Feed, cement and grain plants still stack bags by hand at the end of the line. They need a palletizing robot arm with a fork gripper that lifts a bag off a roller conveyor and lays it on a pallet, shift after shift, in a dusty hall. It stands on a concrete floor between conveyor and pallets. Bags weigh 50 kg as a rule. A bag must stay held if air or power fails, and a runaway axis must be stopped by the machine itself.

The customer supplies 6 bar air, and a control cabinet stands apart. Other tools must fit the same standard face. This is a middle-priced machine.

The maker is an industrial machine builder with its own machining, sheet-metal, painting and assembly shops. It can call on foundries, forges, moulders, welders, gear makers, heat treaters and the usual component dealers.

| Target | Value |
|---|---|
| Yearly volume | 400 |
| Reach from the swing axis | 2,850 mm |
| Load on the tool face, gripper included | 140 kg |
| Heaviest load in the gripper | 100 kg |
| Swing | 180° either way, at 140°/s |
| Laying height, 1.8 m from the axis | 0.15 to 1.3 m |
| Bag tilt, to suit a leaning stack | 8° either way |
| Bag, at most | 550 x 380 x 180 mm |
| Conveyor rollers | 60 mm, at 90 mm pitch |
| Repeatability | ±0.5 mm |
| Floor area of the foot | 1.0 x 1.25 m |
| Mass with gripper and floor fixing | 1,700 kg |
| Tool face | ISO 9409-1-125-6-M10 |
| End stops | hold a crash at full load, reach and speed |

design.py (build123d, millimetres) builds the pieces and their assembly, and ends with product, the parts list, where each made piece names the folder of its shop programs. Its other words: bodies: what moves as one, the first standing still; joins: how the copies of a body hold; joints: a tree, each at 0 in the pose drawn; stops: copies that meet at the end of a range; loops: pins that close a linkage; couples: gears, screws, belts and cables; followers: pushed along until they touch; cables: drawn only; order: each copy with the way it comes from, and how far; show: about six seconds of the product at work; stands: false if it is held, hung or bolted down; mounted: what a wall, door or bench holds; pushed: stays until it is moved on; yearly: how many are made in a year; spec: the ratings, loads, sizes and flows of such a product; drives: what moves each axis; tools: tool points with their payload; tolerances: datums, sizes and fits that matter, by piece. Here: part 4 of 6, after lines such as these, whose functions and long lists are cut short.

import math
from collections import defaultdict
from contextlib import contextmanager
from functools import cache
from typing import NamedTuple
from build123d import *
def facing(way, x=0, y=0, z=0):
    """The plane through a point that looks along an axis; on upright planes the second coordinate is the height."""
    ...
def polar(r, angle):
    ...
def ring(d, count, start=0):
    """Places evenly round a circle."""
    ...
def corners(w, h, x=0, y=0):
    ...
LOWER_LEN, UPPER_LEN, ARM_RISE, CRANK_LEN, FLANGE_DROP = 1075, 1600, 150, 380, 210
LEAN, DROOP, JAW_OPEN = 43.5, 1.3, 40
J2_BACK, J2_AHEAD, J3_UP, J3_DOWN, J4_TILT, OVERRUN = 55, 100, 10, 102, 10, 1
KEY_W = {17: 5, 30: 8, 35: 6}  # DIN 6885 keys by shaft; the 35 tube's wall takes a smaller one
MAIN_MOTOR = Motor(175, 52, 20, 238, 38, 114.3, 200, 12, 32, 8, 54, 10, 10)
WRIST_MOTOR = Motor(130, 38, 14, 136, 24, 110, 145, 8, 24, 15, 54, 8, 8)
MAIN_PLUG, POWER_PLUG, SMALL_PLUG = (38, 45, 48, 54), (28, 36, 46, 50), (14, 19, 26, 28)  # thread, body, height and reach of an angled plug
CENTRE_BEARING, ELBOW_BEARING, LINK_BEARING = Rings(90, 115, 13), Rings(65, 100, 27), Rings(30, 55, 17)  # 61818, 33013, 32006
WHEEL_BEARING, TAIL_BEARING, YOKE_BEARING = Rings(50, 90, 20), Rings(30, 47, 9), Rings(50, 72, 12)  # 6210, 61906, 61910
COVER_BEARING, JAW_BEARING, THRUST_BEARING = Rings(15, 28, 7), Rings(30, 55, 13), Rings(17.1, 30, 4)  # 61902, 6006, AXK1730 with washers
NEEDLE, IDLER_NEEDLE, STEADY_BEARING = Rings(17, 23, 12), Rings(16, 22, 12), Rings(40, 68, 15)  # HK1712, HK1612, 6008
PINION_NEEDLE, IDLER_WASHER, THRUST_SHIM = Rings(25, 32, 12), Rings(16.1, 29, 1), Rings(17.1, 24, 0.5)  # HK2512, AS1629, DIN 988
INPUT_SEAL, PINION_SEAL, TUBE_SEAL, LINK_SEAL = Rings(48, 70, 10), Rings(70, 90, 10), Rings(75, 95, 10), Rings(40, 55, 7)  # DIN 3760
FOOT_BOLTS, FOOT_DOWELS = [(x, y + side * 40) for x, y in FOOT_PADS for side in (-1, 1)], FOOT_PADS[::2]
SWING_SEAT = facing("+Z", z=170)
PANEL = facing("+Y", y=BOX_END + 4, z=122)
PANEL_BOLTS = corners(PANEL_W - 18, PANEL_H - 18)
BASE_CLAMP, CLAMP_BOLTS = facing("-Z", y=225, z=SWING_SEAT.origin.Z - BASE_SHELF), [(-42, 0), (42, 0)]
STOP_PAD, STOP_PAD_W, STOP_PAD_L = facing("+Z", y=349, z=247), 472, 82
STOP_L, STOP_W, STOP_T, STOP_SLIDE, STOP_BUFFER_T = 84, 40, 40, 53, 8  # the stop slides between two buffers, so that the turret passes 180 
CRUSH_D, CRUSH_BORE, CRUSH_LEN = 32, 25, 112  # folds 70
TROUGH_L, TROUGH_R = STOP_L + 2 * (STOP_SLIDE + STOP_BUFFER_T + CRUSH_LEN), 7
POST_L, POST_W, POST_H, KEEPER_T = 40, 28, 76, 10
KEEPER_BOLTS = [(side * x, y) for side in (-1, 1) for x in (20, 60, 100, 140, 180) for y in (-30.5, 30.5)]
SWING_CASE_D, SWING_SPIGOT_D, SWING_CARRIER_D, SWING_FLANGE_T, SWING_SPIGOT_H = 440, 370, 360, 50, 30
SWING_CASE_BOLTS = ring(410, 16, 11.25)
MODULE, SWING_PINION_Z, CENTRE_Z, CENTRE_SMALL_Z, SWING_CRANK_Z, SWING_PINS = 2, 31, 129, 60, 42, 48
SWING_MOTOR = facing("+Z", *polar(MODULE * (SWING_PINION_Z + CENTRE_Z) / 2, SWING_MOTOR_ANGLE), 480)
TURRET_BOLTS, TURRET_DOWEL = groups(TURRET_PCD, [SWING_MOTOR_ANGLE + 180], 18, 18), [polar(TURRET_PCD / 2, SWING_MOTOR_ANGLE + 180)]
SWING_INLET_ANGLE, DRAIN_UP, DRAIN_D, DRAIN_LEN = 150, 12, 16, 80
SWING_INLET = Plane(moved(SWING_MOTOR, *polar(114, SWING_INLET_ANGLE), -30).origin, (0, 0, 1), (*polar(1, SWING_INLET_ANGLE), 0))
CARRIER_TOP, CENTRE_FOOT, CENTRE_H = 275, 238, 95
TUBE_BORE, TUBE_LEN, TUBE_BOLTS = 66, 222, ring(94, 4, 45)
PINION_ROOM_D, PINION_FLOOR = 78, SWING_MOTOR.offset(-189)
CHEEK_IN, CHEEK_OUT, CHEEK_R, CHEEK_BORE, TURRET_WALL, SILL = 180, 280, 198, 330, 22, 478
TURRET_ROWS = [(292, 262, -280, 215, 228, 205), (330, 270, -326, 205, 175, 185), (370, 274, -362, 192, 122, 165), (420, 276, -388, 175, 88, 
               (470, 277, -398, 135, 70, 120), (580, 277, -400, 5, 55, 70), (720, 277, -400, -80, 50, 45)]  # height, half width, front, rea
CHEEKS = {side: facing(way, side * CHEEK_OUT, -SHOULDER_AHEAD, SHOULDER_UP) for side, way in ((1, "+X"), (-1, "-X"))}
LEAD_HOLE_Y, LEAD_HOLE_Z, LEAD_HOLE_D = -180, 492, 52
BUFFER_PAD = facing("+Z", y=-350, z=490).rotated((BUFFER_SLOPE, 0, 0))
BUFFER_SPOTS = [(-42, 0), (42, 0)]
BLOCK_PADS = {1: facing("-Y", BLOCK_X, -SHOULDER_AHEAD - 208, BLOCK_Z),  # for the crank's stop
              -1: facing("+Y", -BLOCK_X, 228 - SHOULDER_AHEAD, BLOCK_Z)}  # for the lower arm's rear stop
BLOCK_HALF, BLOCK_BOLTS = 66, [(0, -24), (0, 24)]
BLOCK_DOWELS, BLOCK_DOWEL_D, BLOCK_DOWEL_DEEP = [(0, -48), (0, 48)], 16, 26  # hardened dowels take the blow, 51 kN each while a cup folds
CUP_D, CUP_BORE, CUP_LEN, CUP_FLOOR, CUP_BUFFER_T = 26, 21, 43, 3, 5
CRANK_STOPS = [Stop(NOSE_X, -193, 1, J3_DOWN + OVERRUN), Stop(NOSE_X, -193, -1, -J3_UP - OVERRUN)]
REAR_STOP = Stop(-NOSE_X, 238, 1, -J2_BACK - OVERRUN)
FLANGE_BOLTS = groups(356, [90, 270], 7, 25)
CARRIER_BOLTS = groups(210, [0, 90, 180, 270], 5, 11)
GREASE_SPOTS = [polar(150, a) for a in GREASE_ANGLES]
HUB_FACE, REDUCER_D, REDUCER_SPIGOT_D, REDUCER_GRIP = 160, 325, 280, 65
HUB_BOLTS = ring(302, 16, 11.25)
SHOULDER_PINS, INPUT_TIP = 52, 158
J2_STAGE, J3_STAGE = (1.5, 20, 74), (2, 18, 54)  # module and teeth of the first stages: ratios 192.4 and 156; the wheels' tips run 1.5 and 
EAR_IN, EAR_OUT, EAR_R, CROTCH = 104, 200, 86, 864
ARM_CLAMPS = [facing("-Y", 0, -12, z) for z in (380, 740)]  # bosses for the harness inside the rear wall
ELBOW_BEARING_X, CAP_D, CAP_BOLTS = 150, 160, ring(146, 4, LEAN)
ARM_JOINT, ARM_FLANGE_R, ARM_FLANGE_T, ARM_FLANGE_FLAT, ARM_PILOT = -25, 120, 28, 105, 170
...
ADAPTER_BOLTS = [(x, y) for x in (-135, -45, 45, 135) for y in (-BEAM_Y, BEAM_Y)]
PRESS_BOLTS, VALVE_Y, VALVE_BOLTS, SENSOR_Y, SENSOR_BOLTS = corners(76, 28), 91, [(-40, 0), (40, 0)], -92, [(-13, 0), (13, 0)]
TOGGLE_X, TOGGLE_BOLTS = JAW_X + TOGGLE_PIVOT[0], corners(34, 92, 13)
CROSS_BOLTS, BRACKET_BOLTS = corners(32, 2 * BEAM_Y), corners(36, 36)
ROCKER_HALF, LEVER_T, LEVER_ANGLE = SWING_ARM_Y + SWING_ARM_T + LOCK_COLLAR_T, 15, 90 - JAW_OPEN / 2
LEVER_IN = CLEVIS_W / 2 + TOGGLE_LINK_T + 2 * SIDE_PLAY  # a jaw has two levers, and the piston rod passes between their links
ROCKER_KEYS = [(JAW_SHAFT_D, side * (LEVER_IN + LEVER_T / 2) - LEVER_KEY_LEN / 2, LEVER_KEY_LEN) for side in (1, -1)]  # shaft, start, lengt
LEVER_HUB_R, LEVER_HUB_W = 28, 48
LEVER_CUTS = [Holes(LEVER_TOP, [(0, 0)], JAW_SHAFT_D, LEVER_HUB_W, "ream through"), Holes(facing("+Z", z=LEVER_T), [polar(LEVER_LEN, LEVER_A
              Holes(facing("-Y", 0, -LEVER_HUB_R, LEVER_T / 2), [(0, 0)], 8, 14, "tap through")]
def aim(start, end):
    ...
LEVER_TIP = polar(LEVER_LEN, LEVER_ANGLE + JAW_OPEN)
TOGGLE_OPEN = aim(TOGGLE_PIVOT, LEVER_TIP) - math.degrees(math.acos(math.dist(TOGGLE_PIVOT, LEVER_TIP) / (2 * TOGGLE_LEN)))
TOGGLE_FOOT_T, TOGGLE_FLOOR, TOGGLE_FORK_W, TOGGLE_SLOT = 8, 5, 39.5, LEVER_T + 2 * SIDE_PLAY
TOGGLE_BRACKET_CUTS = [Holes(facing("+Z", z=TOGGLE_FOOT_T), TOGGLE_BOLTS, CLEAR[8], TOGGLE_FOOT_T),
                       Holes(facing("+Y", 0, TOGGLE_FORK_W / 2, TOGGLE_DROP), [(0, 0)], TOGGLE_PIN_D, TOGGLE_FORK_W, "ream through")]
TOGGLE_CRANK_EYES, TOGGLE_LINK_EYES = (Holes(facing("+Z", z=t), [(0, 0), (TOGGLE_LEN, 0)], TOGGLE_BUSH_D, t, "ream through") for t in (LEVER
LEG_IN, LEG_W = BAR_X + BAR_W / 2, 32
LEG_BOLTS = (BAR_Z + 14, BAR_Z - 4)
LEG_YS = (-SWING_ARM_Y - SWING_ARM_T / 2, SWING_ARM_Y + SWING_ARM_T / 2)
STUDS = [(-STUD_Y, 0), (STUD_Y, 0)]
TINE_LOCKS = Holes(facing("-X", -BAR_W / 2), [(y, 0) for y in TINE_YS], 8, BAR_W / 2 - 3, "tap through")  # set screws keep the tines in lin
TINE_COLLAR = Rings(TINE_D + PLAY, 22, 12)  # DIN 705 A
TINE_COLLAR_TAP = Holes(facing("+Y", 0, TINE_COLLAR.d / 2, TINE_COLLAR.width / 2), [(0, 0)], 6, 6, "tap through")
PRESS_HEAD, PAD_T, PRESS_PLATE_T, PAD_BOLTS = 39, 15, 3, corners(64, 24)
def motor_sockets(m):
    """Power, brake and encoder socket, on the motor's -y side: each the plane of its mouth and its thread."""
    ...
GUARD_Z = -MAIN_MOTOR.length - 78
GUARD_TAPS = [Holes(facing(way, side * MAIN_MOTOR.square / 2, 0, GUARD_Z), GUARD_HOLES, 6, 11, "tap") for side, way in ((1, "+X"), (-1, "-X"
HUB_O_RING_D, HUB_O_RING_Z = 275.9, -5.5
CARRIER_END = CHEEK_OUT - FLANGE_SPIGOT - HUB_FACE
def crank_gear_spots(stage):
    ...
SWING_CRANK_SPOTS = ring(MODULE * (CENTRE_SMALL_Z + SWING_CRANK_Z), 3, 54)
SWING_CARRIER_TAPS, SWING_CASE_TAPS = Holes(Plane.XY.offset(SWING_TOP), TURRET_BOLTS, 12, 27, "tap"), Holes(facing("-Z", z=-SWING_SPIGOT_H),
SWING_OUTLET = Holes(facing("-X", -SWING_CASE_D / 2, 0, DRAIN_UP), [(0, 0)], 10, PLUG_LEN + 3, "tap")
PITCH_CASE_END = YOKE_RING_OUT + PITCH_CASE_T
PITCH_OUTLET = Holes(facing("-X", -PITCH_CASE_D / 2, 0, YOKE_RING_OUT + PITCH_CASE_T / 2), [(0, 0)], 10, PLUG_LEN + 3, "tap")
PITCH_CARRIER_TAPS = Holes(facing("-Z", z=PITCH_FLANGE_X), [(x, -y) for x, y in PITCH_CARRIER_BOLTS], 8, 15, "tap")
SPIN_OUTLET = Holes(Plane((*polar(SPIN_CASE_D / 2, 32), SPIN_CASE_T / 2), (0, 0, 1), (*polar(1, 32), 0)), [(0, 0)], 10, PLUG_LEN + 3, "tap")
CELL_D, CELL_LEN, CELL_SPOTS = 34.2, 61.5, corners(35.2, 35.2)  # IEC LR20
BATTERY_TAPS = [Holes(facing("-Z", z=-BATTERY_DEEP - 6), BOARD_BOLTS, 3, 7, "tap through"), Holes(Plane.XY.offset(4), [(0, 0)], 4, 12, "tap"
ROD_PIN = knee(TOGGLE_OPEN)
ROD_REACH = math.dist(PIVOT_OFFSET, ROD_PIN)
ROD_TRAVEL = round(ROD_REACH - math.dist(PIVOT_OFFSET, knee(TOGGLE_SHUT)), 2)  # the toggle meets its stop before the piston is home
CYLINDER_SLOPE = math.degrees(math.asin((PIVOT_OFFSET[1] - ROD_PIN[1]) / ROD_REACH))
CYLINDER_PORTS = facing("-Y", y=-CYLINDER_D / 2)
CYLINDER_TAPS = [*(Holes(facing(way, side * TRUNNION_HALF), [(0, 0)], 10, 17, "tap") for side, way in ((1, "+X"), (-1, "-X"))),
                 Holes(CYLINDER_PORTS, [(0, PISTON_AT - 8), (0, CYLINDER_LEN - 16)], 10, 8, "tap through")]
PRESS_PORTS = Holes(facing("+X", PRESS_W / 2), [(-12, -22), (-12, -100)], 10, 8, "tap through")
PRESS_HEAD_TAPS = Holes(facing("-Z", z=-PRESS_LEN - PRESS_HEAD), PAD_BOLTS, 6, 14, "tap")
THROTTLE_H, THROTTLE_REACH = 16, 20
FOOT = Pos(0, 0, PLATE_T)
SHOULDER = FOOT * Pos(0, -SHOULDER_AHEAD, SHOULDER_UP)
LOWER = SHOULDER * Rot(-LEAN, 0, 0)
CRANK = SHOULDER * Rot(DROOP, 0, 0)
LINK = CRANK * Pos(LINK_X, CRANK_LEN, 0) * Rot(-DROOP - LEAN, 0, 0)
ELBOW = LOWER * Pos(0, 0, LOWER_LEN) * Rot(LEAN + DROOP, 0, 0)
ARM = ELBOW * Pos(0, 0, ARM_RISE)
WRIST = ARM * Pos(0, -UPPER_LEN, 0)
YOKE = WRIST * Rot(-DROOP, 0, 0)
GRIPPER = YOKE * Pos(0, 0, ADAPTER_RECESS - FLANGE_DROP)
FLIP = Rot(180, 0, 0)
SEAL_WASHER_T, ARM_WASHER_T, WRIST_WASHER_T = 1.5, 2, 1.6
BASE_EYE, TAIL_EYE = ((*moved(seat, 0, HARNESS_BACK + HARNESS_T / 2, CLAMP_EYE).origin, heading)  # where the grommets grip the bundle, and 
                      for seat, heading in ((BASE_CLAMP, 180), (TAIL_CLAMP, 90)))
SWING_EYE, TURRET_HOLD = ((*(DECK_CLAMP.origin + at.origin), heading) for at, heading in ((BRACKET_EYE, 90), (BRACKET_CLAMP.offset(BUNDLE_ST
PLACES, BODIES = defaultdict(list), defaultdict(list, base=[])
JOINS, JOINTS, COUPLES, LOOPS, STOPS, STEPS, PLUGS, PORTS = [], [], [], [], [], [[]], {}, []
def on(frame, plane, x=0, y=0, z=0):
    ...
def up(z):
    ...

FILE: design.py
def point(frame, *p):
    return [round(v, 3) for v in (frame * Pos(*p)).position] if p else [round(v, 3) for v in frame.position]


def way_of(frame, *v):
    return [round(c, 7) for c in ((frame * Pos(*(v or (0, 0, 1)))).position - frame.position).normalized()]


def copy_of(piece, body, place):
    PLACES[piece].append(place)
    BODIES[body].append(f"{piece}-{len(PLACES[piece])}")
    return BODIES[body][-1]


def step(copies, way, travel):
    STEPS[-1].append({"put": copies, "from": way, "travel": travel} if STEPS[-1] else {"put": copies})
    return copies


def then_aside(way, travel, sunk=0):
    """The last step's copies come from the side, and then go in along their own way."""
    last = STEPS[-1][-1]
    last["path"] = [[round(c * length, 3) for c in v] for v, length in ((last.pop("from"), last.pop("travel") + sunk), (way, travel))]


def fit(piece, body, place, travel=60, way=(0, 0, 1), **joins):
    """Puts one copy in from a way of its own, and joins it: press="Hub-1"."""
    name = step([copy_of(piece, body, place)], way_of(place, *way), travel)[0]
    JOINS.extend([name, other, how] for how, other in joins.items())
    return name


def fit_all(piece, body, places, travel=60, way=(0, 0, 1)):
    return step([copy_of(piece, body, place) for place in places], way_of(places[0], *way), travel)


def screws(d, length, body, place, spots=((0, 0),), kind="Screw"):
    return fit_all(f"{kind} M{d}x{length}", body, [place * Pos(*p) for p in spots], length + 2)


def bearing(name, inner_body, outer_body, place, travel=60, way=(0, 0, 1), shaft=None, seat=None):
    rings = step([copy_of(f"{name} inner", inner_body, place), copy_of(f"{name} outer", outer_body, place)], way_of(place, *way), travel)
    JOINS.extend([race, other, "press"] for race, other in zip(rings, (shaft, seat)) if other)
    return rings


@contextmanager
def built_aside(name, way, travel):
    """What is put together on the bench, and goes in as one."""
    STEPS.append([])
    yield
    steps = STEPS.pop()
    STEPS[-1] += [{"group": name, "steps": steps}, {"put": ["@" + name], "from": way, "travel": travel}]


def hinge(name, parent, body, place, **more):
    JOINTS.append({"name": name, "type": "hinge", "on": parent, "moves": body, "at": point(place), "axis": way_of(place), **more})


def geared(follows, drive, ratio, follower, driver, **more):
    COUPLES.append({"follows": follows, "drive": drive, "ratio": ratio, "between": [follower, driver], **more})


def meshed(place, teeth, mate, mate_teeth, contact):
    """Turns a gear so that a gap meets its mate's tooth at the contact point; gives its place, and its turns for one of the mate's."""
    def bearing_of(gear):
        p = (gear.inverse() * Pos(contact)).position
        return math.degrees(math.atan2(p.Y, p.X)), Vector(way_of(gear, -p.Y, p.X, 0))
    (mine, my_way), (its, its_way) = bearing_of(place), bearing_of(mate)
    ratio = math.copysign(mate_teeth / teeth, my_way.dot(its_way))
    return place * Rot(0, 0, (mine - ratio * its - 180 / teeth) % (360 / teeth)), ratio


def spur_meshed(place, teeth, mate, mate_teeth):
    return meshed(place, teeth, mate, mate_teeth, (place.position * mate_teeth + mate.position * teeth) / (teeth + mate_teeth))


def mitre_meshed(place, mate, mitre):
    return meshed(place, mitre[1], mate, mitre[1], (place * up(10)).position + (mate * up(10)).position - mate.position)


def washered(washer, thickness, d, length, body, place, spots=((0, 0),)):
    fit_all(washer, body, [place * Pos(*p) for p in spots], length)
    screws(d, length, body, place * up(thickness), spots)


def diamond_pin(d, body, face, spot, seat, centre=(0, 0)):
    """Presses a diamond pin into a face, its relieved sides toward the pilot or round pin that centres the joint."""
    fit(f"Diamond pin {d}", body, face * Pos(*spot) * Rot(0, 0, aim(centre, spot)), press=seat)


def wrist_screws(length, place, spots, way, sunk=0):
    """M8 screws on hardened washers, which come from the side."""
    fit_all("Wrist washer", "upper arm", [place * Pos(*p) for p in spots], 5)
    then_aside(way, 200, sunk)
    screws(8, length, "upper arm", place * up(WRIST_WASHER_T), spots)
    then_aside(way, 200, sunk)


def across_bundle(frame, x, y, z, heading):
    """A section of the bundle, which runs along its -z; the heading lies in the frame's y-z plane."""
    return frame * Pos(x, y, z) * Rot(heading + 90, 0, 0)


def harness_hold(piece, body, frame, seat, eye):
    angle = fit(piece, body, on(frame, seat))
    screws(6, 12, body, on(frame, seat, z=HARNESS_T), CLAMP_BOLTS)
    fit("Grommet", body, across_bundle(frame, *eye), 20, press=angle)


def motor_unit(size, body, rotor_body, place, rotor_place):
    return step([copy_of(f"{size} motor {part}", *((rotor_body, rotor_place) if part == "rotor" else (body, place))) for part in ("stator", "rotor", "brake", "encoder", "cap")], way_of(place), 60)


def motor_plugs(axis, m, body, place, turn):
    """Screws the three plugs onto a motor; turned by 90 their leads point to its flange, by -90 to its rear."""
    for lead, (mouth, _) in motor_sockets(m).items():
        piece, size = ("Small plug", SMALL_PLUG) if lead != "power" else ("Main plug", MAIN_PLUG) if m is MAIN_MOTOR else ("Power plug", POWER_PLUG)
        at = place * mouth.location * Rot(0, 0, turn[lead])
        fit(piece, body, at, 20)
        PLUGS[axis, lead] = at * Pos(size[3], 0, size[2])


def main_motor(axis, seat, gear, teeth, mate, mate_teeth, seal, screw_seat, screw_length):
    """A large motor with its gear, seal and O-ring, on a seat of the turret."""
    place, body = seat * Rot(0, 180, 0), f"{axis} rotor"
    rotor, ratio = spur_meshed(place, teeth, mate, mate_teeth)
    fit(seal[0], "turret", seat * up(-22), press=seal[1])
    fit("Motor O-ring", "turret", seat * up(-6.5))
    with built_aside(f"{axis} motor", way_of(seat), 220):
        parts = motor_unit("Main", "turret", body, place, rotor)
        pinion = fit(gear, body, rotor)
        washered("Seal washer 10", SEAL_WASHER_T, 10, screw_length, body, rotor * up(screw_seat))
    screws(12, 40, "turret", seat * up(MAIN_MOTOR.flange), ring(MAIN_MOTOR.pcd, 4, 45))
    hinge(body, "turret", body, rotor)
    return parts[:2], pinion, ratio


def crank_gears(axis, piece, places, teeth, mate, mate_teeth, ratio, output):
    """The three first-stage gears of a reducer; gives the copies, and the turns of their mate for one of theirs."""
    copies = []
    for k, place in enumerate(places, 1):
        body, (place, turns) = f"{axis} eccentric {k}", spur_meshed(place, teeth, mate, mate_teeth)
        copies.append(copy_of(piece, body, place))
        hinge(body, "turret", body, place)
        geared(body, axis, ratio, copies[-1], output, unit=True)
    return copies, 1 / turns


ACROSS = facing("+X").location
hinge("J1", "base", "turret", FOOT * up(CARRIER_TOP - 60), range=[-180, 180])
# The controller also keeps the lower arm from 55 back to 58 ahead of square to the crank, which gives the 2850 reach and keeps the
# parallelogram from flattening. J2 and J3 are listed with their whole travels, without that limit on their difference
hinge("J2", "turret", "lower arm", SHOULDER * ACROSS, range=[LEAN - J2_BACK, LEAN + J2_AHEAD])
hinge("J3", "turret", "crank", SHOULDER * ACROSS, range=[-J3_UP - DROOP, J3_DOWN - DROOP], after={"J2": LEAN + 45})
hinge("elbow", "lower arm", "upper arm", ELBOW * ACROSS)
hinge("link foot", "crank", "link", LINK * ACROSS)
hinge("J4", "upper arm", "wrist", WRIST * ACROSS, range=[DROOP - J3_DOWN - J4_TILT, DROOP + J3_UP + J4_TILT])
hinge("J5", "wrist", "hand", on(YOKE, YOKE_UNDER), range=[-360, 360])  # the bare flange's range; with this gripper's hose the controller is set to 270 either way
LOOPS.append({"between": ["link", "upper arm"], "at": point(LINK, 0, 0, LOWER_LEN), "axis": [1, 0, 0]})


def place_base():
    floor = fit("Floor plate", "base", Pos())
    with built_aside("base", [0, 0, 1], 60):
        base = fit("Base", "base", FOOT)
        harness_hold("Harness clamp", "base", FOOT, BASE_CLAMP, BASE_EYE)
    fit_all("Foot washer", "base", [on(FOOT, FOOT_TOP, *p) for p in FOOT_BOLTS])
    screws(20, 70, "base", on(FOOT, FOOT_TOP, z=3), FOOT_BOLTS)
    for spot in FOOT_DOWELS:  # with the base bolted down, their holes are reamed through base and plate together
        fit("Dowel 12", "base", FOOT * Pos(*spot, -FLOOR_PLATE_CUTS[-1].depth), press=floor)
    for side in (1, -1):
        end = on(FOOT, STOP_PAD, side * TROUGH_L / 2, 0, -STOP_T / 2) * Rot(0, -90 * side, 0)
        with built_aside(f"{'left' if side > 0 else 'right'} crush sleeve", [0, 0, 1], 60):
            sleeve = fit("Crush sleeve", "base", end, glue=base)
            fit("Stop buffer", "base", end * up(CRUSH_LEN), glue=sleeve)
    slide = on(FOOT, STOP_PAD, z=0.1 - STOP_T)
    fit("Swing stop", "swing stop", slide)
    fit("Stop keeper", "base", on(FOOT, STOP_PAD))
    screws(10, 30, "base", on(FOOT, STOP_PAD, z=KEEPER_T), KEEPER_BOLTS, "Button screw")
    JOINTS.append({"name": "swing stop", "type": "slide", "on": "base", "moves": "swing stop", "at": point(slide), "axis": [1, 0, 0], "range": [-STOP_SLIDE, STOP_SLIDE]})
    panel = on(FOOT, PANEL)
    box = on(panel, PANEL_OUT, *BATTERY_SPOT)
    with built_aside("panel", way_of(panel), 140):
        fit("Connector panel", "base", panel)
        for spot in SOCKET_SPOTS:
            fit("Panel socket", "base", on(panel, PANEL_OUT, *spot))
            screws(4, 10, "base", on(panel, PANEL_OUT, *spot, 4), SOCKET_BOLTS)
        fit("Air union", "base", on(panel, PANEL_OUT, *AIR_SPOT))
        fit("Bulkhead nut", "base", panel * Pos(*AIR_SPOT) * FLIP)
        fit("Earth stud", "base", on(panel, PANEL_OUT, *EARTH_SPOT))
        for piece, z in (("Earth lock washer", 0), ("Earth lug", 0.7), ("Earth nut", 1.7)):
            fit(piece, "base", panel * Pos(*EARTH_SPOT) * Rot(0, 180, 0) * up(z))
        fit("Battery box", "base", box, 90)
        screws(4, 10, "base", box * up(4), BATTERY_BOLTS)
        fit("Backup board", "base", on(box, BATTERY_TAPS[0].at))
        screws(3, 8, "base", on(box, BATTERY_TAPS[0].at, z=BOARD_T), BOARD_BOLTS)
    screws(6, 16, "base", on(panel, PANEL_OUT), PANEL_BOLTS)
    fit_all("Cell", "base", [box * Pos(*p, 4 - CELL_LEN) for p in CELL_SPOTS], 70)
    fit("Battery lid", "base", box * up(4))
    screws(4, 12, "base", box * up(8))


def place_swing():
    seat, centre = on(FOOT, SWING_SEAT), FOOT * up(CENTRE_FOOT)
    with built_aside("swing reducer", [0, 0, 1], 200):
        unit = [copy_of("Swing reducer case", "base", seat), copy_of("Swing reducer carrier", "turret", seat)]
        cranks, turns = crank_gears("J1", "Swing reducer gear", [centre * Pos(*p, 31) * FLIP for p in SWING_CRANK_SPOTS], SWING_CRANK_Z, centre, CENTRE_SMALL_Z, SWING_PINS, unit[1])
        step(unit + cranks, [0, 0, 1], 60)
        fit("Tube O-ring", "base", seat * up(1 - SWING_SPIGOT_H), way=(0, 0, -1))
        tube = fit("Cable tube", "base", seat * up(-SWING_SPIGOT_H), TUBE_LEN, (0, 0, -1))
        for end in (up(CABLE_TUBE.start) * FLIP, up(CABLE_TUBE.start + TUBE_LEN)):
            fit("Tube bush", "base", seat * up(-SWING_SPIGOT_H) * end, 20, press=tube)
        screws(6, 20, "base", on(seat, SWING_CASE_TAPS.at, z=8), TUBE_BOLTS)
    screws(12, 70, "base", seat * up(SWING_FLANGE_T), SWING_CASE_BOLTS)
    fit("Drain pipe", "base", on(seat, SWING_OUTLET.at), 100)
    fit("Vent plug", "base", on(seat, SWING_OUTLET.at, z=DRAIN_LEN), 20)
    with built_aside("centre gear", [0, 0, 1], 140):
        gear = fit("Centre gear", "centre gear", centre)
        for z, way in ((0, -1), (CENTRE_H - CENTRE_BEARING.width, 1)):
            bearing("Centre bearing", "centre gear", "turret", centre * up(z), way=(0, 0, way), shaft=gear)
    hinge("centre gear", "turret", "centre gear", centre)
    geared("centre gear", "J1 eccentric 1", turns, gear, cranks[0])
    fit("Swing O-ring", "turret", FOOT * up(CARRIER_TOP - 1), 120)
    with built_aside("turret", [0, 0, 1], 150):
        turret = fit("Turret", "turret", FOOT)
        for x, y in TURRET_DOWEL:
            diamond_pin(10, "turret", FOOT * up(CARRIER_TOP) * FLIP, (x, -y), turret)
        fit("Shaft seal 75", "turret", on(FOOT, DECK_SEAL) * FLIP, 90, (0, 0, -1), press=turret)
        fit("Pinion bearing", "turret", on(FOOT, PINION_FLOOR, z=-PINION_NEEDLE.width), 220, press=turret)
        for side, way in ((1, "-X"), (-1, "+X")):
            fit("Cheek bush", "turret", on(FOOT, facing(way, side * (TURRET_ROWS[-1][1] - TURRET_WALL), LEAD_HOLE_Y, LEAD_HOLE_Z)), 150, press=turret)
    washered("Arm washer", ARM_WASHER_T, 12, 100, "turret", on(FOOT, BOLT_FACE), TURRET_BOLTS)
    fit("Grease nipple", "turret", on(FOOT, SWING_INLET))
    fit("Vent plug", "turret", on(FOOT, TURRET_DECK, *DECK_VENT))
    seat = on(FOOT, SWING_MOTOR) * Rot(0, 0, 180)
    motor, pinion, ratio = main_motor("J1", seat, "Swing pinion", SWING_PINION_Z, centre, CENTRE_Z, ("Shaft seal 70", turret), PINION_SCREW_SEAT, 90)
    geared("J1 rotor", "centre gear", ratio, pinion, gear)
    place = seat * Rot(0, 180, 0)
    motor_plugs("J1", MAIN_MOTOR, "turret", place, {"power": 90, "brake": 180, "encoder": 180})
    fit("Encoder guard", "turret", place * up(GUARD_Z), 115, (0, 0, -1))
    for taps in GUARD_TAPS:
        screws(6, 10, "turret", on(place, taps.at, z=GUARD[2]), taps.spots, "Button screw")
    deck = on(FOOT, DECK_CLAMP)
    with built_aside("harness bracket", [0, 0, 1], 300):
        bracket = fit("Harness bracket", "turret", deck)
        fit("Swing grommet", "turret", on(deck, BRACKET_EYE), 20, press=bracket)
        fit("Bundle clamp", "turret", on(deck, BRACKET_CLAMP))
        fit("Clamp screw, thread lock", "turret", on(deck, BRACKET_CLAMP, z=-BRACKET_SHEET) * FLIP, 20)
    screws(6, 16, "turret", deck * up(BRACKET_SHEET), DECK_BOLTS)
    fit_all("Arm buffer", "turret", [on(FOOT, BUFFER_PAD, *p) for p in BUFFER_SPOTS])
    return motor


def place_shoulder(axis, side, body, hub, reducer, input_gear, stage):
    """One shoulder drive, built up from outside the cheek."""
    cheek, (_, input_teeth, crank_teeth) = on(FOOT, CHEEKS[side]), stage
    carrier, seat = cheek * up(HUB_FACE - CHEEK_OUT), on(cheek, MOTOR_FACE)
    fit("V-ring", body, carrier, 400, (0, 1, 0))
    with built_aside(f"{axis} reducer", way_of(cheek), 200):
        unit = [copy_of(f"{reducer} case", body, hub), copy_of(f"{reducer} carrier", "turret", carrier)]
        cranks, _ = crank_gears(axis, f"{reducer} gear", [carrier * Pos(*p, -9) for p in crank_gear_spots(stage)], crank_teeth, seat * Rot(0, 180, 0), input_teeth, side * SHOULDER_PINS, unit[0])
        step(unit + cranks, way_of(cheek), 200)
        fit("Hub O-ring", body, hub * up(HUB_O_RING_Z), 20, (0, 0, -1))
    screws(12, 90, body, hub * up(REDUCER_GRIP), HUB_BOLTS)
    fit("Carrier O-ring", "turret", carrier * up(CARRIER_END - 1))
    flange = fit("Reducer flange", "turret", cheek)
    screws(12, 35, "turret", on(cheek, FLANGE_FACE, z=-7), FLANGE_BOLTS)
    screws(12, 55, "turret", seat, CARRIER_BOLTS)
    fit("Grease nipple", "turret", on(cheek, FLANGE_FACE, *GREASE_SPOTS[1]))
    fit("Vent plug", "turret", on(cheek, FLANGE_FACE, *GREASE_SPOTS[0]))
    for way in GREASE_WAYS:
        fit("Way plug", "turret", on(cheek, way, z=-1), 20)
    motor, gear, ratio = main_motor(axis, seat, input_gear, input_teeth, PLACES[f"{reducer} gear"][-3], crank_teeth, ("Shaft seal 48", flange), INPUT_TIP, 120)
    geared(f"{axis} rotor", f"{axis} eccentric 1", ratio, gear, cranks[0])
    motor_plugs(axis, MAIN_MOTOR, "turret", seat * Rot(0, 180, 0), {"power": 90, "brake": 90 + 90 * side, "encoder": 90 + 90 * side})
    return motor


def crush_cup(body, frame, stop):
    seat = on(frame, cup_thread(stop).at)
    cup = fit("Crush cup", body, seat)
    screws(6, 12, body, seat * up(CUP_FLOOR))
    fit("Cup buffer", body, seat * up(CUP_LEN), 20, press=cup)


def place_arms():
    with built_aside("crank", way_of(CRANK), 450):
        fit("Crank", "crank", CRANK)
        fit("Vent plug", "crank", on(CRANK, CRANK_OUTLET, z=-0.5))
        for stop in CRANK_STOPS:
            crush_cup("crank", CRANK, stop)
    with built_aside("lower arm", way_of(LOWER), 500):
        arm = fit("Lower arm", "lower arm", LOWER)
        fit("Vent plug", "lower arm", on(LOWER, LOWER_OUTLET))
        crush_cup("lower arm", LOWER, REAR_STOP)
        for ear in EARS.values():
            fit("Shaft seal 75", "lower arm", on(LOWER, ear, z=ELBOW_BEARING_X - EAR_OUT - 4) * FLIP, 80, (0, 0, -1), press=arm)
        for seat, bolt in zip(ARM_CLAMPS, ARM_CLAMP_BOLTS):  # the clamps come in through the crotch with the harness
            fit("Bundle clamp", "lower arm", on(LOWER, seat), LOWER_LEN - seat.origin.Z, (0, 1, 0))
            screws(8, 40, "lower arm", on(LOWER, bolt.at, z=-bolt.cbore[1]))
        fit("Edge strip", "lower arm", LOWER, 200, glue=arm)
        for wall, side in (("Front", 1), ("Rear", -1)):
            fit(f"{wall} mouth strip", "lower arm", LOWER, 40, (0, side, -1), glue=arm)
    motors = {"J2": place_shoulder("J2", -1, "lower arm", on(LOWER, LOWER_HUB), "Shoulder reducer", "Input gear", J2_STAGE),
              "J3": place_shoulder("J3", 1, "crank", on(CRANK, CRANK_HUB), "Crank reducer", "Crank input gear", J3_STAGE)}
    for pad in BLOCK_PADS.values():
        fit("Stop block", "turret", on(FOOT, pad), 30)
        screws(12, 35, "turret", on(FOOT, pad, z=STOP_BLOCK_T - 13), BLOCK_BOLTS)
        for spot in BLOCK_DOWELS:  # with the block screwed on, their holes are reamed through block and turret together
            fit("Dowel 16", "turret", on(FOOT, pad, *spot, -BLOCK_DOWEL_DEEP), 60, press="Turret-1")
    housing = fit("Elbow housing", "upper arm", ELBOW, 300, (0, 1, 1))
    for way in ("+X", "-X"):
        fit("Elbow spacer", "upper arm", on(ELBOW, facing(way)), 120)
        bearing("Elbow bearing", "upper arm", "lower arm", on(ELBOW, facing(way), z=ELBOW_BEARING_X))
    fit("Elbow pin", "upper arm", ELBOW * ACROSS, 400)
    end = ELBOW * ACROSS * up(-PIN_HALF) * FLIP
    fit("End plate", "upper arm", end)
    screws(10, 30, "upper arm", end * up(10), PIN_BOLTS)
    for side, ear in EARS.items():
        cap = on(LOWER, ear) * Rot(0, 0, (side - 1) * LEAN)
        fit("Elbow cap", "lower arm", cap)
        screws(5, 10, "lower arm", cap * up(CAP_T), CAP_BOLTS, "Button screw")
    with built_aside("link", way_of(CRANK, 0, 1, 0), 150):
        link = fit("Link", "link", LINK)
        for z, body in ((0, "crank"), (LOWER_LEN, "upper arm")):
            fit("Link spacer", body, on(LINK, facing("+X", -LINK_GAP / 2, 0, z)))
        for eye in EYES:
            bearing("Link bearing", "upper arm" if eye.origin.Z else "crank", "link", on(LINK, eye, z=-LINK_SEAL.width - LINK_BEARING.width), seat=link)
            fit("Shaft seal 40", "link", on(LINK, eye, z=-LINK_SEAL.width), press=link)
        for frame, body in ((CRANK, "crank"), (ELBOW, "upper arm")):
            fit("Link collar", body, on(frame, FORK), way=(0, 0, -1))
    for frame, body in ((CRANK, "crank"), (ELBOW, "upper arm")):
        fit("Link pin", body, on(frame, FORK), 100)
        screws(12, 90, body, on(frame, FORK, z=LINK_PIN.inside[0][1]))
    fit("Dowel 10", "upper arm", on(ELBOW, HOUSING_FRONT, *ARM_DOWEL[0], -12), press=housing)
    with built_aside("upper arm", way_of(ARM, 0, -1, 0), 40):
        fit("Upper arm", "upper arm", ARM)
        conduits = fit_all("Conduit", "upper arm", [on(ARM, facing("-Y", side * CONDUIT_X, CONDUIT_START, CONDUIT_Z)) for side in (1, -1)], CONDUIT_LEN - CONDUIT_START, (0, 0, -1))
        for spot, lean in zip(CLIP_SPOTS, (0.2, -0.2)):
            clip = fit("Conduit clip", "upper arm", on(ARM, CLIP_SEAT, *spot), 200, (0, lean, 1))
            JOINS.extend([clip, conduit, "clamp"] for conduit in conduits)
        screws(5, 8, "upper arm", on(ARM, CLIP_SEAT, z=CLIP_T), CLIP_SPOTS, "Button screw")
    washered("Arm washer", ARM_WASHER_T, 12, 50, "upper arm", on(ELBOW, HOUSING_FRONT, z=ARM_FLANGE_T), ARM_BOLTS)
    harness_hold("Harness clamp", "upper arm", ELBOW, TAIL_CLAMP, TAIL_EYE)
    for port in CHAMBER_PORTS:
        fit("Vent plug", "upper arm", on(ELBOW, port.at, z=-0.5), 20)
    return motors


def mitre_unit(size, body, housing, place):
    """A mitre gear with its shim and bearing; gives the gear."""
    shoulder, shim = (LARGE_SHOULDER, LARGE_SHIM) if size == "Large" else (SMALL_SHOULDER, SMALL_SHIM)
    gear = fit(f"{size} mitre gear", body, place, way=(0, 0, -1))
    fit(f"{size} shim", body, place * up(shoulder - shim))
    bearing(f"{size} mitre bearing", body, housing, place * up(shoulder), shaft=gear)
    return gear


def fit_key(body, place, shaft, d, z, length=KEY_LEN):
    fit(f"Key {KEY_W[d]}x{length}", body, place * Pos(d / 2, 0, z), 12, (1, 0, 0), press=shaft)

def place_wrist():
    """The wrist is built on the bench with its two shafts, which slide through the upper arm."""
    along, pitch, under = on(WRIST, facing("+Y")), WRIST * ACROSS, on(YOKE, YOKE_UNDER)
    spin = on(YOKE, facing("-Z", z=-DROP))
    low, low_ratio = mitre_meshed(on(YOKE, facing("-X", z=-DROP)), spin, SMALL_MITRE)
    idle, idle_ratio = spur_meshed(on(YOKE, facing("+X", IDLER_WASHER.width + IDLER_FLOAT / 2 - GEARBOX_OUT, 0, -DROP / 2)), DROP_Z, low, DROP_Z)
    cross, cross_ratio = spur_meshed(on(YOKE, facing("-X")), DROP_Z, idle, DROP_Z)
    inner, inner_ratio = mitre_meshed(along, cross, SMALL_MITRE)
    outer, (pitch_input, outer_ratio) = inner, mitre_meshed(pitch, inner, LARGE_MITRE)
    mitres, shafts, cover = {}, {}, on(YOKE, GEARBOX_FACE)
    with built_aside("wrist", way_of(ARM, 0, -1, 0), UPPER_LEN):
        housing = fit("Wrist housing", "upper arm", WRIST)
        for port in WRIST_PORTS:
            fit("Vent plug", "upper arm", on(WRIST, port.at, z=-0.5), 20)
        fit("Dowel 8", "upper arm", on(WRIST, NECK_FACE, *NECK_DOWEL[0], -10), press=housing)
        with built_aside("pitch gear", way_of(pitch), 70):
            mitres["pitch"] = mitre_unit("Large", "pitch input", "upper arm", pitch_input)
        with built_aside("cross gear", way_of(cross), 70):
            mitres["cross"] = mitre_unit("Small", "cross shaft", "upper arm", cross)
        fit("Circlip", "upper arm", cross * up(SMALL_HUB_END), snap=housing)
        fit("Shaft seal 50", "upper arm", on(WRIST, BARREL_FACE, z=-YOKE_SEAL_DEEP), press=housing)
        bearing("Yoke bearing", "wrist", "upper arm", on(WRIST, BARREL_FACE, z=-YOKE_SEAT), seat=housing)
        yoke = fit("Yoke", "wrist", YOKE, 220, (0, 0, -1))
        fit("Trunnion", "wrist", on(YOKE, facing("-X")), press=yoke)
        with built_aside("low gear", way_of(low), 100):
            mitres["low"] = mitre_unit("Small", "low shaft", "wrist", low)
        fit("Circlip", "wrist", low * up(SMALL_HUB_END), snap=yoke)
        for name, place in (("cross", cross), ("low", low)):
            with built_aside(f"{name} shaft", way_of(place), 100):
                shafts[name] = fit("Gear shaft", f"{name} shaft", place, glue=mitres[name])  # it slides in, with retaining compound
                fit_key(f"{name} shaft", place, shafts[name], DRIVE_SHAFT_D, MITRE_KEY)
                bearing("Cover bearing", f"{name} shaft", "wrist", place * up(GEARBOX_OUT), shaft=shafts[name])
        fit("Idler pin", "wrist", on(YOKE, facing("-X", IDLER_PIN_DEEP - GEARBOX_FLOOR, 0, -DROP / 2)), press=yoke)
        fit("Idler washer", "wrist", on(YOKE, CHAMBER_FLOOR, 0, -DROP / 2))
        with built_aside("idler", way_of(cover), 40):
            idler = fit("Idler", "idler", idle)
            fit("Idler needle bearing", "idler", idle * up((IDLER_LEN - IDLER_NEEDLE.width) / 2), press=idler)
        fit("Idler washer", "wrist", cover * Pos(0, -DROP / 2, -IDLER_WASHER.width))
        diamond_pin(6, "wrist", cover, GEAR_COVER_DOWEL[0], yoke, (0, -DROP / 2))
        fit("Gear cover", "wrist", cover)
        screws(6, 16, "wrist", on(cover, GEAR_COVER_TOP, z=-6), GEAR_COVER_BOLTS)
        fit("Vent plug", "wrist", on(cover, GEAR_COVER_TOP, *GEAR_COVER_PLUG[0]))
        diamond_pin(8, "upper arm", on(WRIST, PITCH_FACE), PITCH_DOWEL[0], housing)
        case = YOKE * ACROSS
        reducer = step([copy_of("Pitch reducer case", "wrist", case), copy_of("Pitch reducer carrier", "upper arm", pitch), copy_of("Pitch reducer input", "pitch input", pitch_input)], way_of(case), 90)
        wrist_screws(30, on(pitch, PITCH_CARRIER_TAPS.at, z=PITCH_FLANGE_T), PITCH_CARRIER_TAPS.spots, way_of(WRIST, 0, -1, 0), WRIST_HOUSING_CUTS[-1].cbore[1])
        screws(8, 35, "wrist", case * up(PITCH_CASE_END - 10), PITCH_CASE_BOLTS)
        fit("Pitch cover", "wrist", case * up(PITCH_CASE_END))
        screws(5, 20, "wrist", case * up(PITCH_CASE_END + PITCH_COVER_T - 6), PITCH_COVER_BOLTS)
        fit("Vent plug", "wrist", case * up(PITCH_CASE_END + PITCH_COVER_T))
        geared("pitch input", "J4", PITCH_RATIO, reducer[2], reducer[0], unit=True)
        with built_aside("spin reducer", way_of(under), 60):
            reducer = step([copy_of("Spin reducer case", "wrist", under), copy_of("Spin reducer carrier", "hand", under)], way_of(under), 60)
            with built_aside("spin gear", way_of(under, 0, 0, -1), 60):  # the reducer's input shaft comes loose, and takes its gear on the press
                shafts["spin"] = fit("Spin reducer input", "spin input", spin)
                mitres["spin"] = fit("Small mitre gear", "spin input", spin, way=(0, 0, -1), press=shafts["spin"])
        screws(8, 50, "wrist", under * up(SPIN_CASE_T), SPIN_CASE_BOLTS)
        for place, outlet in ((case, PITCH_OUTLET), (under, SPIN_OUTLET)):  # old grease leaves here when new is pumped in at the covers
            fit("Vent plug", "wrist", on(place, outlet.at, z=-0.5), 20)
        geared("spin input", "J5", SPIN_RATIO, shafts["spin"], reducer[1], unit=True)
        with built_aside("drive shaft", way_of(along), 240):
            shaft = fit("Drive shaft", "drive shaft", inner)
            fit_key("drive shaft", inner, shaft, DRIVE_SHAFT_D, SHAFT_KEYS[0])
            mitres["inner"] = fit("Small mitre gear", "drive shaft", inner, way=(0, 0, -1), press=shaft)
            fit("Thrust shim", "drive shaft", inner * up(SMALL_HUB_END), SHAFT_END)
            fit("Thrust bearing", "drive shaft", inner * up(SMALL_HUB_END + THRUST_SHIM.width), SHAFT_END)
        with built_aside("drive tube", way_of(along), UPPER_LEN + 200):
            tube = fit("Drive tube", "drive tube", outer)
            front, rear = (on(outer, seat.at, z=-seat.depth) for seat in NEEDLE_SEATS)
            fit("Needle bearing", "drive tube", front, press=tube)
            for k in range(3):
                z = TUBE_NOSE + NEEDLE_SEATS[0].depth + k * (DISTANCE_TUBE.width + STEADY_BUSH.width)
                if k:  # bedded in an oil-tolerant retaining compound
                    fit("Steady bush", "drive tube", outer * up(z - STEADY_BUSH.width), TUBE_END + 40 - z, glue=tube)
                fit("Distance tube", "drive tube", outer * up(z), TUBE_END + 10 - z)
            fit("Needle bearing", "drive tube", rear, press=tube)
            fit_key("drive tube", outer, tube, DRIVE_TUBE_D, TUBE_KEYS[0])
            with built_aside("tube gear", way_of(along, 0, 0, -1), 60):
                mitres["outer"] = mitre_unit("Large", "drive tube", "upper arm", outer)
            JOINS.append([mitres["outer"], tube, "press"])
        with built_aside("spacer tube", way_of(along), UPPER_LEN + 200):
            spacer = fit("Spacer tube", "upper arm", along)
            fit("Shaft seal 35", "upper arm", along * up(LARGE_HUB_END + 3), way=(0, 0, -1), press=spacer)
        steady = outer * up(UPPER_LEN + STEADY_Y - STEADY_BEARING.width / 2)
        with built_aside("steady bearing", way_of(along), 900):
            sleeve = fit("Steady sleeve", "drive tube", steady, glue=tube)
            with built_aside("cushioned bearing", way_of(steady), 60):
                _, race = bearing("Steady bearing", "drive tube", "upper arm", steady, shaft=sleeve)
                fit("Steady cushion", "upper arm", steady, press=race)
        fit_key("drive tube", outer, tube, DRIVE_TUBE_D, TUBE_KEYS[1])
        with built_aside("pitch wheel", way_of(along), 100):
            wheels = {"J4": fit("Pitch wheel", "drive tube", outer * up(UPPER_LEN), press=tube)}
            bearing("Wheel bearing", "drive tube", "upper arm", outer * up(UPPER_LEN + PITCH_WHEEL.start), way=(0, 0, -1), shaft=wheels["J4"])
        fit("Thrust bearing", "drive shaft", inner * up(TUBE_END))
        fit("Thrust shim", "drive shaft", inner * up(TUBE_END + THRUST_BEARING.width))
        fit_key("drive shaft", inner, shaft, DRIVE_SHAFT_D, SHAFT_KEYS[1])
        wheels["J5"] = fit("Spin wheel", "drive shaft", inner * up(UPPER_LEN), press=shaft)
        bearing("Tail bearing", "drive shaft", "upper arm", inner * up(UPPER_LEN + SHAFT_REAR - TAIL_BEARING.width), shaft=wheels["J5"])
    heads = on(ARM, ARM_FRONT, z=NECK_FLANGE_T)
    for k in range(0, len(NECK_BOLTS), 5):
        row = [(-x, y) for x, y in NECK_BOLTS[k:k + 5]]
        wrist_screws(40, heads, row, way_of(heads, *row[2], 0))
    for body, parent, place in (("pitch input", "upper arm", pitch_input), ("spin input", "wrist", spin), ("low shaft", "wrist", low), ("idler", "wrist", idle),
                                ("cross shaft", "wrist", cross), ("drive shaft", "upper arm", inner), ("drive tube", "upper arm", outer)):
        hinge(body, parent, body, place)
    geared("low shaft", "spin input", low_ratio, mitres["low"], mitres["spin"])
    geared("idler", "low shaft", idle_ratio, idler, shafts["low"])
    geared("cross shaft", "idler", cross_ratio, shafts["cross"], idler)
    geared("drive shaft", "cross shaft", inner_ratio, mitres["inner"], mitres["cross"])  # a differential: the drive shaft turns with J4 as well
    geared("drive tube", "pitch input", outer_ratio, mitres["outer"], mitres["pitch"])
    motors, end = {}, WRIST_MOTOR.shoulder + PINION_LEN
    for axis, side, body, wheel, seat_on_shaft in (("J4", 1, "drive tube", outer, up(end) * FLIP), ("J5", -1, "drive shaft", inner, up(WRIST_MOTOR.shoulder))):
        seat = on(ELBOW, WRIST_MOTORS[side])
        place, rotor_body = seat * Rot(0, 0, 180) * Rot(0, 180, 0), f"{axis} rotor"
        rotor, ratio = spur_meshed(place, PINION_Z, wheel, WHEEL_Z)
        with built_aside(f"{axis} motor", way_of(seat), 70):
            motors[axis] = motor_unit("Wrist", "upper arm", rotor_body, place, rotor)[:2]
            pinion = step([copy_of("Wrist pinion", rotor_body, rotor * seat_on_shaft)], way_of(rotor), 60)[0]
            fit("Shaft cap", rotor_body, rotor * up(end))
            screws(8, 20, rotor_body, rotor * up(end + 6), kind="Countersunk screw")
        screws(8, 25, "upper arm", seat * up(WRIST_MOTOR.flange), ring(WRIST_MOTOR.pcd, 4, 45))
        motor_plugs(axis, WRIST_MOTOR, "upper arm", place, {"power": -90, "brake": -90 + 60 * side, "encoder": -90})
        hinge(rotor_body, "upper arm", rotor_body, rotor)
        geared(rotor_body, body, ratio, pinion, wheels[axis])
    hatch = on(ARM, FRONT_HATCH)
    with built_aside("front hatch", way_of(hatch), 30):
        fit("Front hatch", "upper arm", hatch)
        for fitting, spot in zip(("Air union", "Hand socket"), HATCH_PORTS):
            fit(fitting, "upper arm", on(hatch, HATCH_TOP, *spot))
            fit("Bulkhead nut", "upper arm", hatch * Pos(*spot) * FLIP)
    fit("Rear hatch", "upper arm", on(ARM, REAR_HATCH))
    for place in (hatch, on(ARM, REAR_HATCH)):
        screws(5, 10, "upper arm", on(place, HATCH_TOP), HATCH_BOLTS, "Button screw")
    for gland, spot in zip(("Hose gland", "Lead gland"), GLAND_SPOTS):
        fit(gland, "upper arm", on(ELBOW, GLAND_PAD, *spot))
    return motors


def throttle(body, place):
    fit("Throttle", body, place, 10)
    PORTS.append((body, place * Pos(THROTTLE_REACH, 0, THROTTLE_H)))


def bushed(piece, body, place, eyes):
    """A toggle's crank or link with a bush pressed into each eye."""
    name = fit(piece, body, place)
    for spot in eyes.spots:
        fit(f"Toggle bush {eyes.depth}", body, place * Pos(*spot), 20, press=name)
    return name


def place_jaw(name, frame):
    """One jaw with its bearing blocks, toggle and cylinder; in its frame it lies on +x."""
    axle = frame * Pos(JAW_X, 0, BEAM_UNDER - JAW_DROP)
    jaw, end_on = axle * Rot(0, -JAW_OPEN, 0), facing("-Y").location
    cross = frame * Pos(CROSS_X, 0, BEAM_UNDER)
    barrel = cross * up(TRUNNION_UP) * Rot(0, -CYLINDER_SLOPE, 0) * ACROSS
    crank = axle * end_on * Pos(*TOGGLE_PIVOT) * Rot(0, 0, TOGGLE_OPEN)
    links = axle * end_on * Pos(*ROD_PIN) * Rot(0, 0, aim(ROD_PIN, LEVER_TIP))
    link_places = {f"{name} link {k}": links * up(side * (LEVER_IN - SIDE_PLAY - TOGGLE_LINK_T / 2)) for k, side in ((1, 1), (2, -1))}
    foot = on(frame, ADAPTER_UNDER, TOGGLE_X)
    with built_aside(f"{name} drive", [0, 0, -1], 200):
        shaft = fit("Rocker shaft", name, jaw * end_on)
        for side, seat, (body, link) in zip((1, -1), ROCKER_KEYS, link_places.items()):
            fit_key(name, jaw * end_on, shaft, *seat)
            lever = jaw * end_on * up(side * (LEVER_IN + LEVER_T / 2) - LEVER_T / 2)
            with built_aside(f"{body} with lever", way_of(lever, 0, 0, side), 220):
                blade = fit("Lever", name, lever)
                fit("Lever pin", name, links * Pos(TOGGLE_LEN, 0, side * (LEVER_IN + 2) - 12), way=(0, 0, side), press=blade)
                with built_aside(body, way_of(link, 0, 0, -side), 30):
                    bushed("Toggle link", body, link * up(-TOGGLE_LINK_T / 2), TOGGLE_LINK_EYES)
            fit("Set screw", name, on(lever, LEVER_CUTS[2].at, z=12 + JAW_SHAFT_D / 2 - LEVER_HUB_R))
        for turn in (0, 180):
            side = axle * Rot(0, 0, turn) * end_on
            collar = jaw * Rot(0, 0, turn) * end_on * up(BEAM_OUT - BEAM_W - 0.3) * Rot(0, 180, 90)
            fit("Collar", name, collar, 100, (0, 0, -1))
            fit("Set screw", name, on(collar, COLLAR_CUTS[0].at, z=-0.5))
            housing = fit("Bearing block", "hand", side * up(BEAM_OUT - BEAM_W), 90)
            bearing("Jaw bearing", name, "hand", side * up(BEAM_OUT - JAW_BEARING.width), seat=housing)
            fit("Jaw spacer", name, side * up(BEAM_OUT))
        for side in (-1, 1):
            arm = fit("Swing arm", name, jaw * end_on * up(side * (SWING_ARM_Y + SWING_ARM_T / 2) - SWING_ARM_T / 2), way=(0, 0, side))
            lock = fit("Locking assembly", name, jaw * Rot(0, 0, 90 - 90 * side) * end_on * up(SWING_ARM_Y + SWING_ARM_T))
            JOINS.extend([lock, other, "press"] for other in (shaft, arm))  # its screws draw the cones into a press fit on both
        cylinder = step([copy_of("Jaw cylinder", f"{name} barrel", barrel), copy_of("Jaw piston", f"{name} rod", barrel)], way_of(barrel), 200)
        with built_aside(f"{name} toggle", way_of(crank, -1, 0, 0), 60):
            stop = [bushed("Toggle crank", f"{name} toggle", crank * up(-LEVER_T / 2), TOGGLE_CRANK_EYES), fit("Toggle bracket", "hand", foot, way=(0, 0, -1))]
            pivot = on(foot, TOGGLE_BRACKET_CUTS[1].at)
            fit("Toggle pin", "hand", pivot, 70)
            fit("Clevis nut", "hand", pivot * up(-40) * FLIP)
        for piece, side, way in (("Clevis pin", 1, "+X"), ("Clevis nut", -1, "-X")):
            fit(piece, f"{name} rod", on(barrel, facing(way, side * LEVER_IN, 0, -ROD_REACH)), 80)
        with built_aside(f"{name} bracket", [0, 0, -1], 120):
            fit("Cross plate", "hand", cross * up(-CROSS_T))
            fit("Cylinder bracket", "hand", cross * Rot(0, 0, 90))
            screws(6, 16, "hand", cross * up(BRACKET_T), BRACKET_BOLTS)
        for taps in CYLINDER_TAPS[:2]:
            fit("Trunnion screw", f"{name} barrel", on(barrel, taps.at, z=6), 30)
    screws(8, 22, "hand", frame * Pos(JAW_X, 0, BEAM_UNDER - BLOCK_FOOT_T) * FLIP, corners(BLOCK_PITCH, 2 * BEAM_Y))
    screws(8, 25, "hand", cross * up(-CROSS_T) * FLIP, CROSS_BOLTS)
    screws(8, 22, "hand", foot * up(TOGGLE_FOOT_T), TOGGLE_BOLTS)
    for spot in CYLINDER_TAPS[2].spots:
        throttle(f"{name} barrel", on(barrel, CYLINDER_PORTS, *spot) * Rot(0, 0, 90))
    bar = jaw * Pos(BAR_X, 0, BAR_Z)
    with built_aside(f"{name} comb", way_of(jaw, 0, 0, -1), 120):
        fit("Tine bar", name, bar)
        for k, y in enumerate(TINE_YS, 1):
            with built_aside(f"{name} tine {k}", way_of(jaw, 0, 0, -1), 80):
                fit("Tine", name, jaw * Pos(0, y))
                collar = bar * Pos(0, y, -BAR_H / 2 - TINE_COLLAR.width)
                fit("Tine collar", name, collar, 90)
                fit("Collar screw", name, on(collar, TINE_COLLAR_TAP.at, z=8 - (TINE_COLLAR.d - TINE_D) / 2), 12)
        fit_all("Tine nut", name, [bar * Pos(0, y, BAR_H / 2) for y in TINE_YS])
        inside = on(bar, TINE_LOCKS.at)
        fit_all("Tine screw", name, [inside * Pos(*p, 8 - (BAR_W - TINE_D) / 2) for p in TINE_LOCKS.spots], 12)
        fit("Side plate", name, inside * Pos(0, -BAR_Z), 20)
        screws(8, 50, name, inside * up(SIDE_T), STUDS, "Button screw")
        fit_all("Stud nut", name, [on(bar, facing("+X", BAR_W / 2), *p) for p in STUDS])
    screws(8, 40, name, on(jaw, facing("+X", LEG_IN + LEG_W - 9)), [(y, z) for y in LEG_YS for z in LEG_BOLTS])
    hinge(name, "hand", name, axle * facing("+Y").location)
    hinge(f"{name} toggle", "hand", f"{name} toggle", crank)
    hinge(f"{name} barrel", "hand", f"{name} barrel", barrel * ACROSS)
    JOINTS.append({"name": f"{name} rod", "type": "slide", "on": f"{name} barrel", "moves": f"{name} rod", "at": point(barrel), "axis": way_of(barrel), "range": [0, ROD_TRAVEL]})
    LOOPS.append({"between": [f"{name} rod", f"{name} toggle"], "at": point(links), "axis": [0, 1, 0]})
    for body, link in link_places.items():
        hinge(body, f"{name} rod", body, link)
        LOOPS.append({"between": [body, name], "at": point(link, TOGGLE_LEN, 0, 0), "axis": [0, 1, 0]})
    STOPS.append({"joint": f"{name} rod", "at": ROD_TRAVEL, "between": stop})
    return cylinder


def place_gripper():
    flange = on(YOKE, facing("-Z", z=-FLANGE_DROP))
    tool = fit("Tool flange", "hand", flange)
    screws(8, 25, "hand", flange * up(-9), SPIN_CARRIER_BOLTS)
    fit("Dowel 10", "hand", flange * Pos(*TOOL_DOWEL[0], -12), press=tool)
    under = on(GRIPPER, ADAPTER_UNDER)
    press = GRIPPER * up(-ADAPTER_T - PRESS_MOUNT_H)
    with built_aside("gripper frame", [0, 0, -1], 60):
        fit("Adapter plate", "hand", GRIPPER)
        for k, y in enumerate((-BEAM_Y, BEAM_Y), 1):
            place = GRIPPER * Pos(0, y, BEAM_UNDER + BEAM_H / 2)
            with built_aside(f"beam {k}", [0, 0, -1], 60):
                beam = fit("Beam", "hand", place)
                below = [side * (x + dx) for side in (-1, 1) for x, pitch in ((JAW_X, BLOCK_PITCH), (CROSS_X, 2 * CROSS_BOLTS[1][0])) for dx in (-pitch / 2, pitch / 2)]
                fit_all("Slot nut", "hand", [place * Pos(x, 0, BEAM_H / 2) for x, _ in ADAPTER_BOLTS[::2]] + [place * Pos(x, 0, -BEAM_H / 2) * FLIP for x in below], BEAM_LEN, (1, 0, 0))
                for side, way in ((1, "+X"), (-1, "-X")):
                    fit("Beam cap", "hand", on(place, facing(way, side * BEAM_LEN / 2)), press=beam)
        screws(8, 30, "hand", GRIPPER * up(-9), ADAPTER_BOLTS)
        fit("Press mount", "hand", press, way=(0, 0, -1))
        cylinders = {"press": step([copy_of("Press cylinder", "hand", press), copy_of("Press slide", "press", press)], [0, 0, -1], 60)}
        screws(6, 110, "hand", GRIPPER * up(-ADAPTER_RECESS - 9), PRESS_BOLTS)
    screws(10, 40, "hand", under, TOOL_BOLTS)
    fit("Valve block", "hand", VALVE, 120)
    screws(5, 35, "hand", VALVE * up(25), VALVE_BOLTS)
    fit("Bag sensor", "hand", SENSOR, 120)
    screws(4, 10, "hand", SENSOR * up(3), SENSOR_BOLTS)
    for name, turn in (("left jaw", 0), ("right jaw", 180)):
        cylinders[name] = place_jaw(name, GRIPPER * Rot(0, 0, turn))
    for spot in PRESS_PORTS.spots:
        throttle("hand", on(press, PRESS_PORTS.at, *spot))
    head = on(press, PRESS_HEAD_TAPS.at)
    fit("Press pad", "press", head)
    fit("Press plate", "press", head * up(PAD_T))
    screws(6, 30, "press", head * up(PAD_T + PRESS_PLATE_T), PAD_BOLTS, "Button screw")
    JOINTS.append({"name": "press", "type": "slide", "on": "hand", "moves": "press", "at": point(press), "axis": [0, 0, -1], "range": [0, PRESS_STROKE]})
    return cylinders


VALVE, SENSOR = on(GRIPPER, ADAPTER_UNDER, 0, -VALVE_Y), on(GRIPPER, ADAPTER_UNDER, 100, -SENSOR_Y)
place_base()
DRIVEN_BY = {"J1": place_swing(), **place_arms(), **place_wrist(), **place_gripper()}

# The harness: each lead's diameter and its place in the bundle, across and toward the front
LEADS = {("J1", "power"): (17, 0, -21), ("J1", "brake"): (5, -12, -17), ("J1", "encoder"): (6, 12, -17), ("hand", "air"): (10, 0, 6), ("hand", "signal"): (7, 0, -5),
         **{(axis, lead): (d, side * u, v) for axis, side in (("J2", -1), ("J3", 1)) for lead, d, u, v in (("power", 17, 22, 2), ("brake", 5, 19, -12), ("encoder", 6, 17, 14.5))},
         **{(axis, lead): (d, side * u, v) for axis, side in (("J4", 1), ("J5", -1)) for lead, d, u, v in (("power", 10, 9.5, -4.5), ("brake", 5, 9, 6), ("encoder", 6, 6, 15))}}
# The leads are PUR robot cable, rated for a torsion of 360 degrees a metre either way, and the air line is PU robot hose. From the base's grommet to the turret's
# they lie loose, untied and greased, and untwisted with J1 at 0; a slack bow under the cable tube gives them length as they twist
BOW_R, BOW_Z, ARM_BOW_R, ARM_BOW_Z, BEND_STEP = 83, 22, 51, 452, 30  # radius and lowest place of that bow, and of the one under the lower arm
# Over the turret's grommet each branch arches away: its bearing, the radius at the bundle's middle, and the angle
ARCHES, ARM_ARCH = {"J1": (170, 64, 90), "J2": (198, 80, 180), "J3": (-50, 71, 180)}, (-90, 42, 180)
# From there to the large motors: a point, the way, and the side on which the brake lead lies
BRANCHES = {"J1": [((-148, 72, 668), (-0.7, 0.8, -0.2), (0, 0, -1)), ((-174, 150, 636), (0, 1, -0.45), (0, 0, -1))],
            "J2": [((-156, -74, 550), (0, -0.8, -0.7), (-1, 0.6, 0)), ((-178, -150, 493), (-1, -1, -0.5), (-0.3, 0.5, 0.8))],
            "J3": [((86, -112, 522), (0.6, -0.3, -0.9), (0.7, 0.4, 1)), ((174, -158, 482), (1, -0.4, 0), (0.5, 0.4, 0.8))]}
BLACK_LEAD, RED_TUBE, BLUE_TUBE = "black rubber", "#e8452c plastic", "#3f78c8 plastic"
CABLES = []


def via(body, frame, p, way):
    return [body, point(frame, *p), way_of(frame, *way)]


def cable(d, finish, *through):
    CABLES.append({"d": d, "finish": finish, "through": list(through)})


def in_bundle(body, frame, rows, u, v):
    """A lead's points along a run of the bundle, whose rows are x, y, z and the heading in the y-z plane."""
    return [via(body, across_bundle(frame, *row), (u, v, 0), (0, 0, -1)) for row in rows]


def bow(x, y, z, r, first, last):
    """The bundle's rows along an arc whose lowest point is x, y, z, from one heading down to another."""
    return [(x, y + dy, z + r + dz, heading) for heading in range(first, last - 1, -BEND_STEP) for dy, dz in [polar(r, heading + 90)]]


def in_arch(toward, r, angle, u, v):
    """A lead's points from the turret's grommet over the arch of its branch."""
    centre = Rot(0, 0, toward) * Pos(r, 0, 0)
    return [via("turret", FOOT * Pos(SWING_EYE[:3]) * centre * Rot(0, a, 0) * centre.inverse(), (u, -v, 0), (0, 0, 1)) for a in range(0, angle + 1, BEND_STEP)]


def in_branch(rows, aside):
    """A lead's points beside its motor's power lead."""
    return [via("turret", FOOT, Vector(p) + Vector(way).cross(Vector(side)).cross(Vector(way)).normalized() * aside, way) for p, way, side in rows]
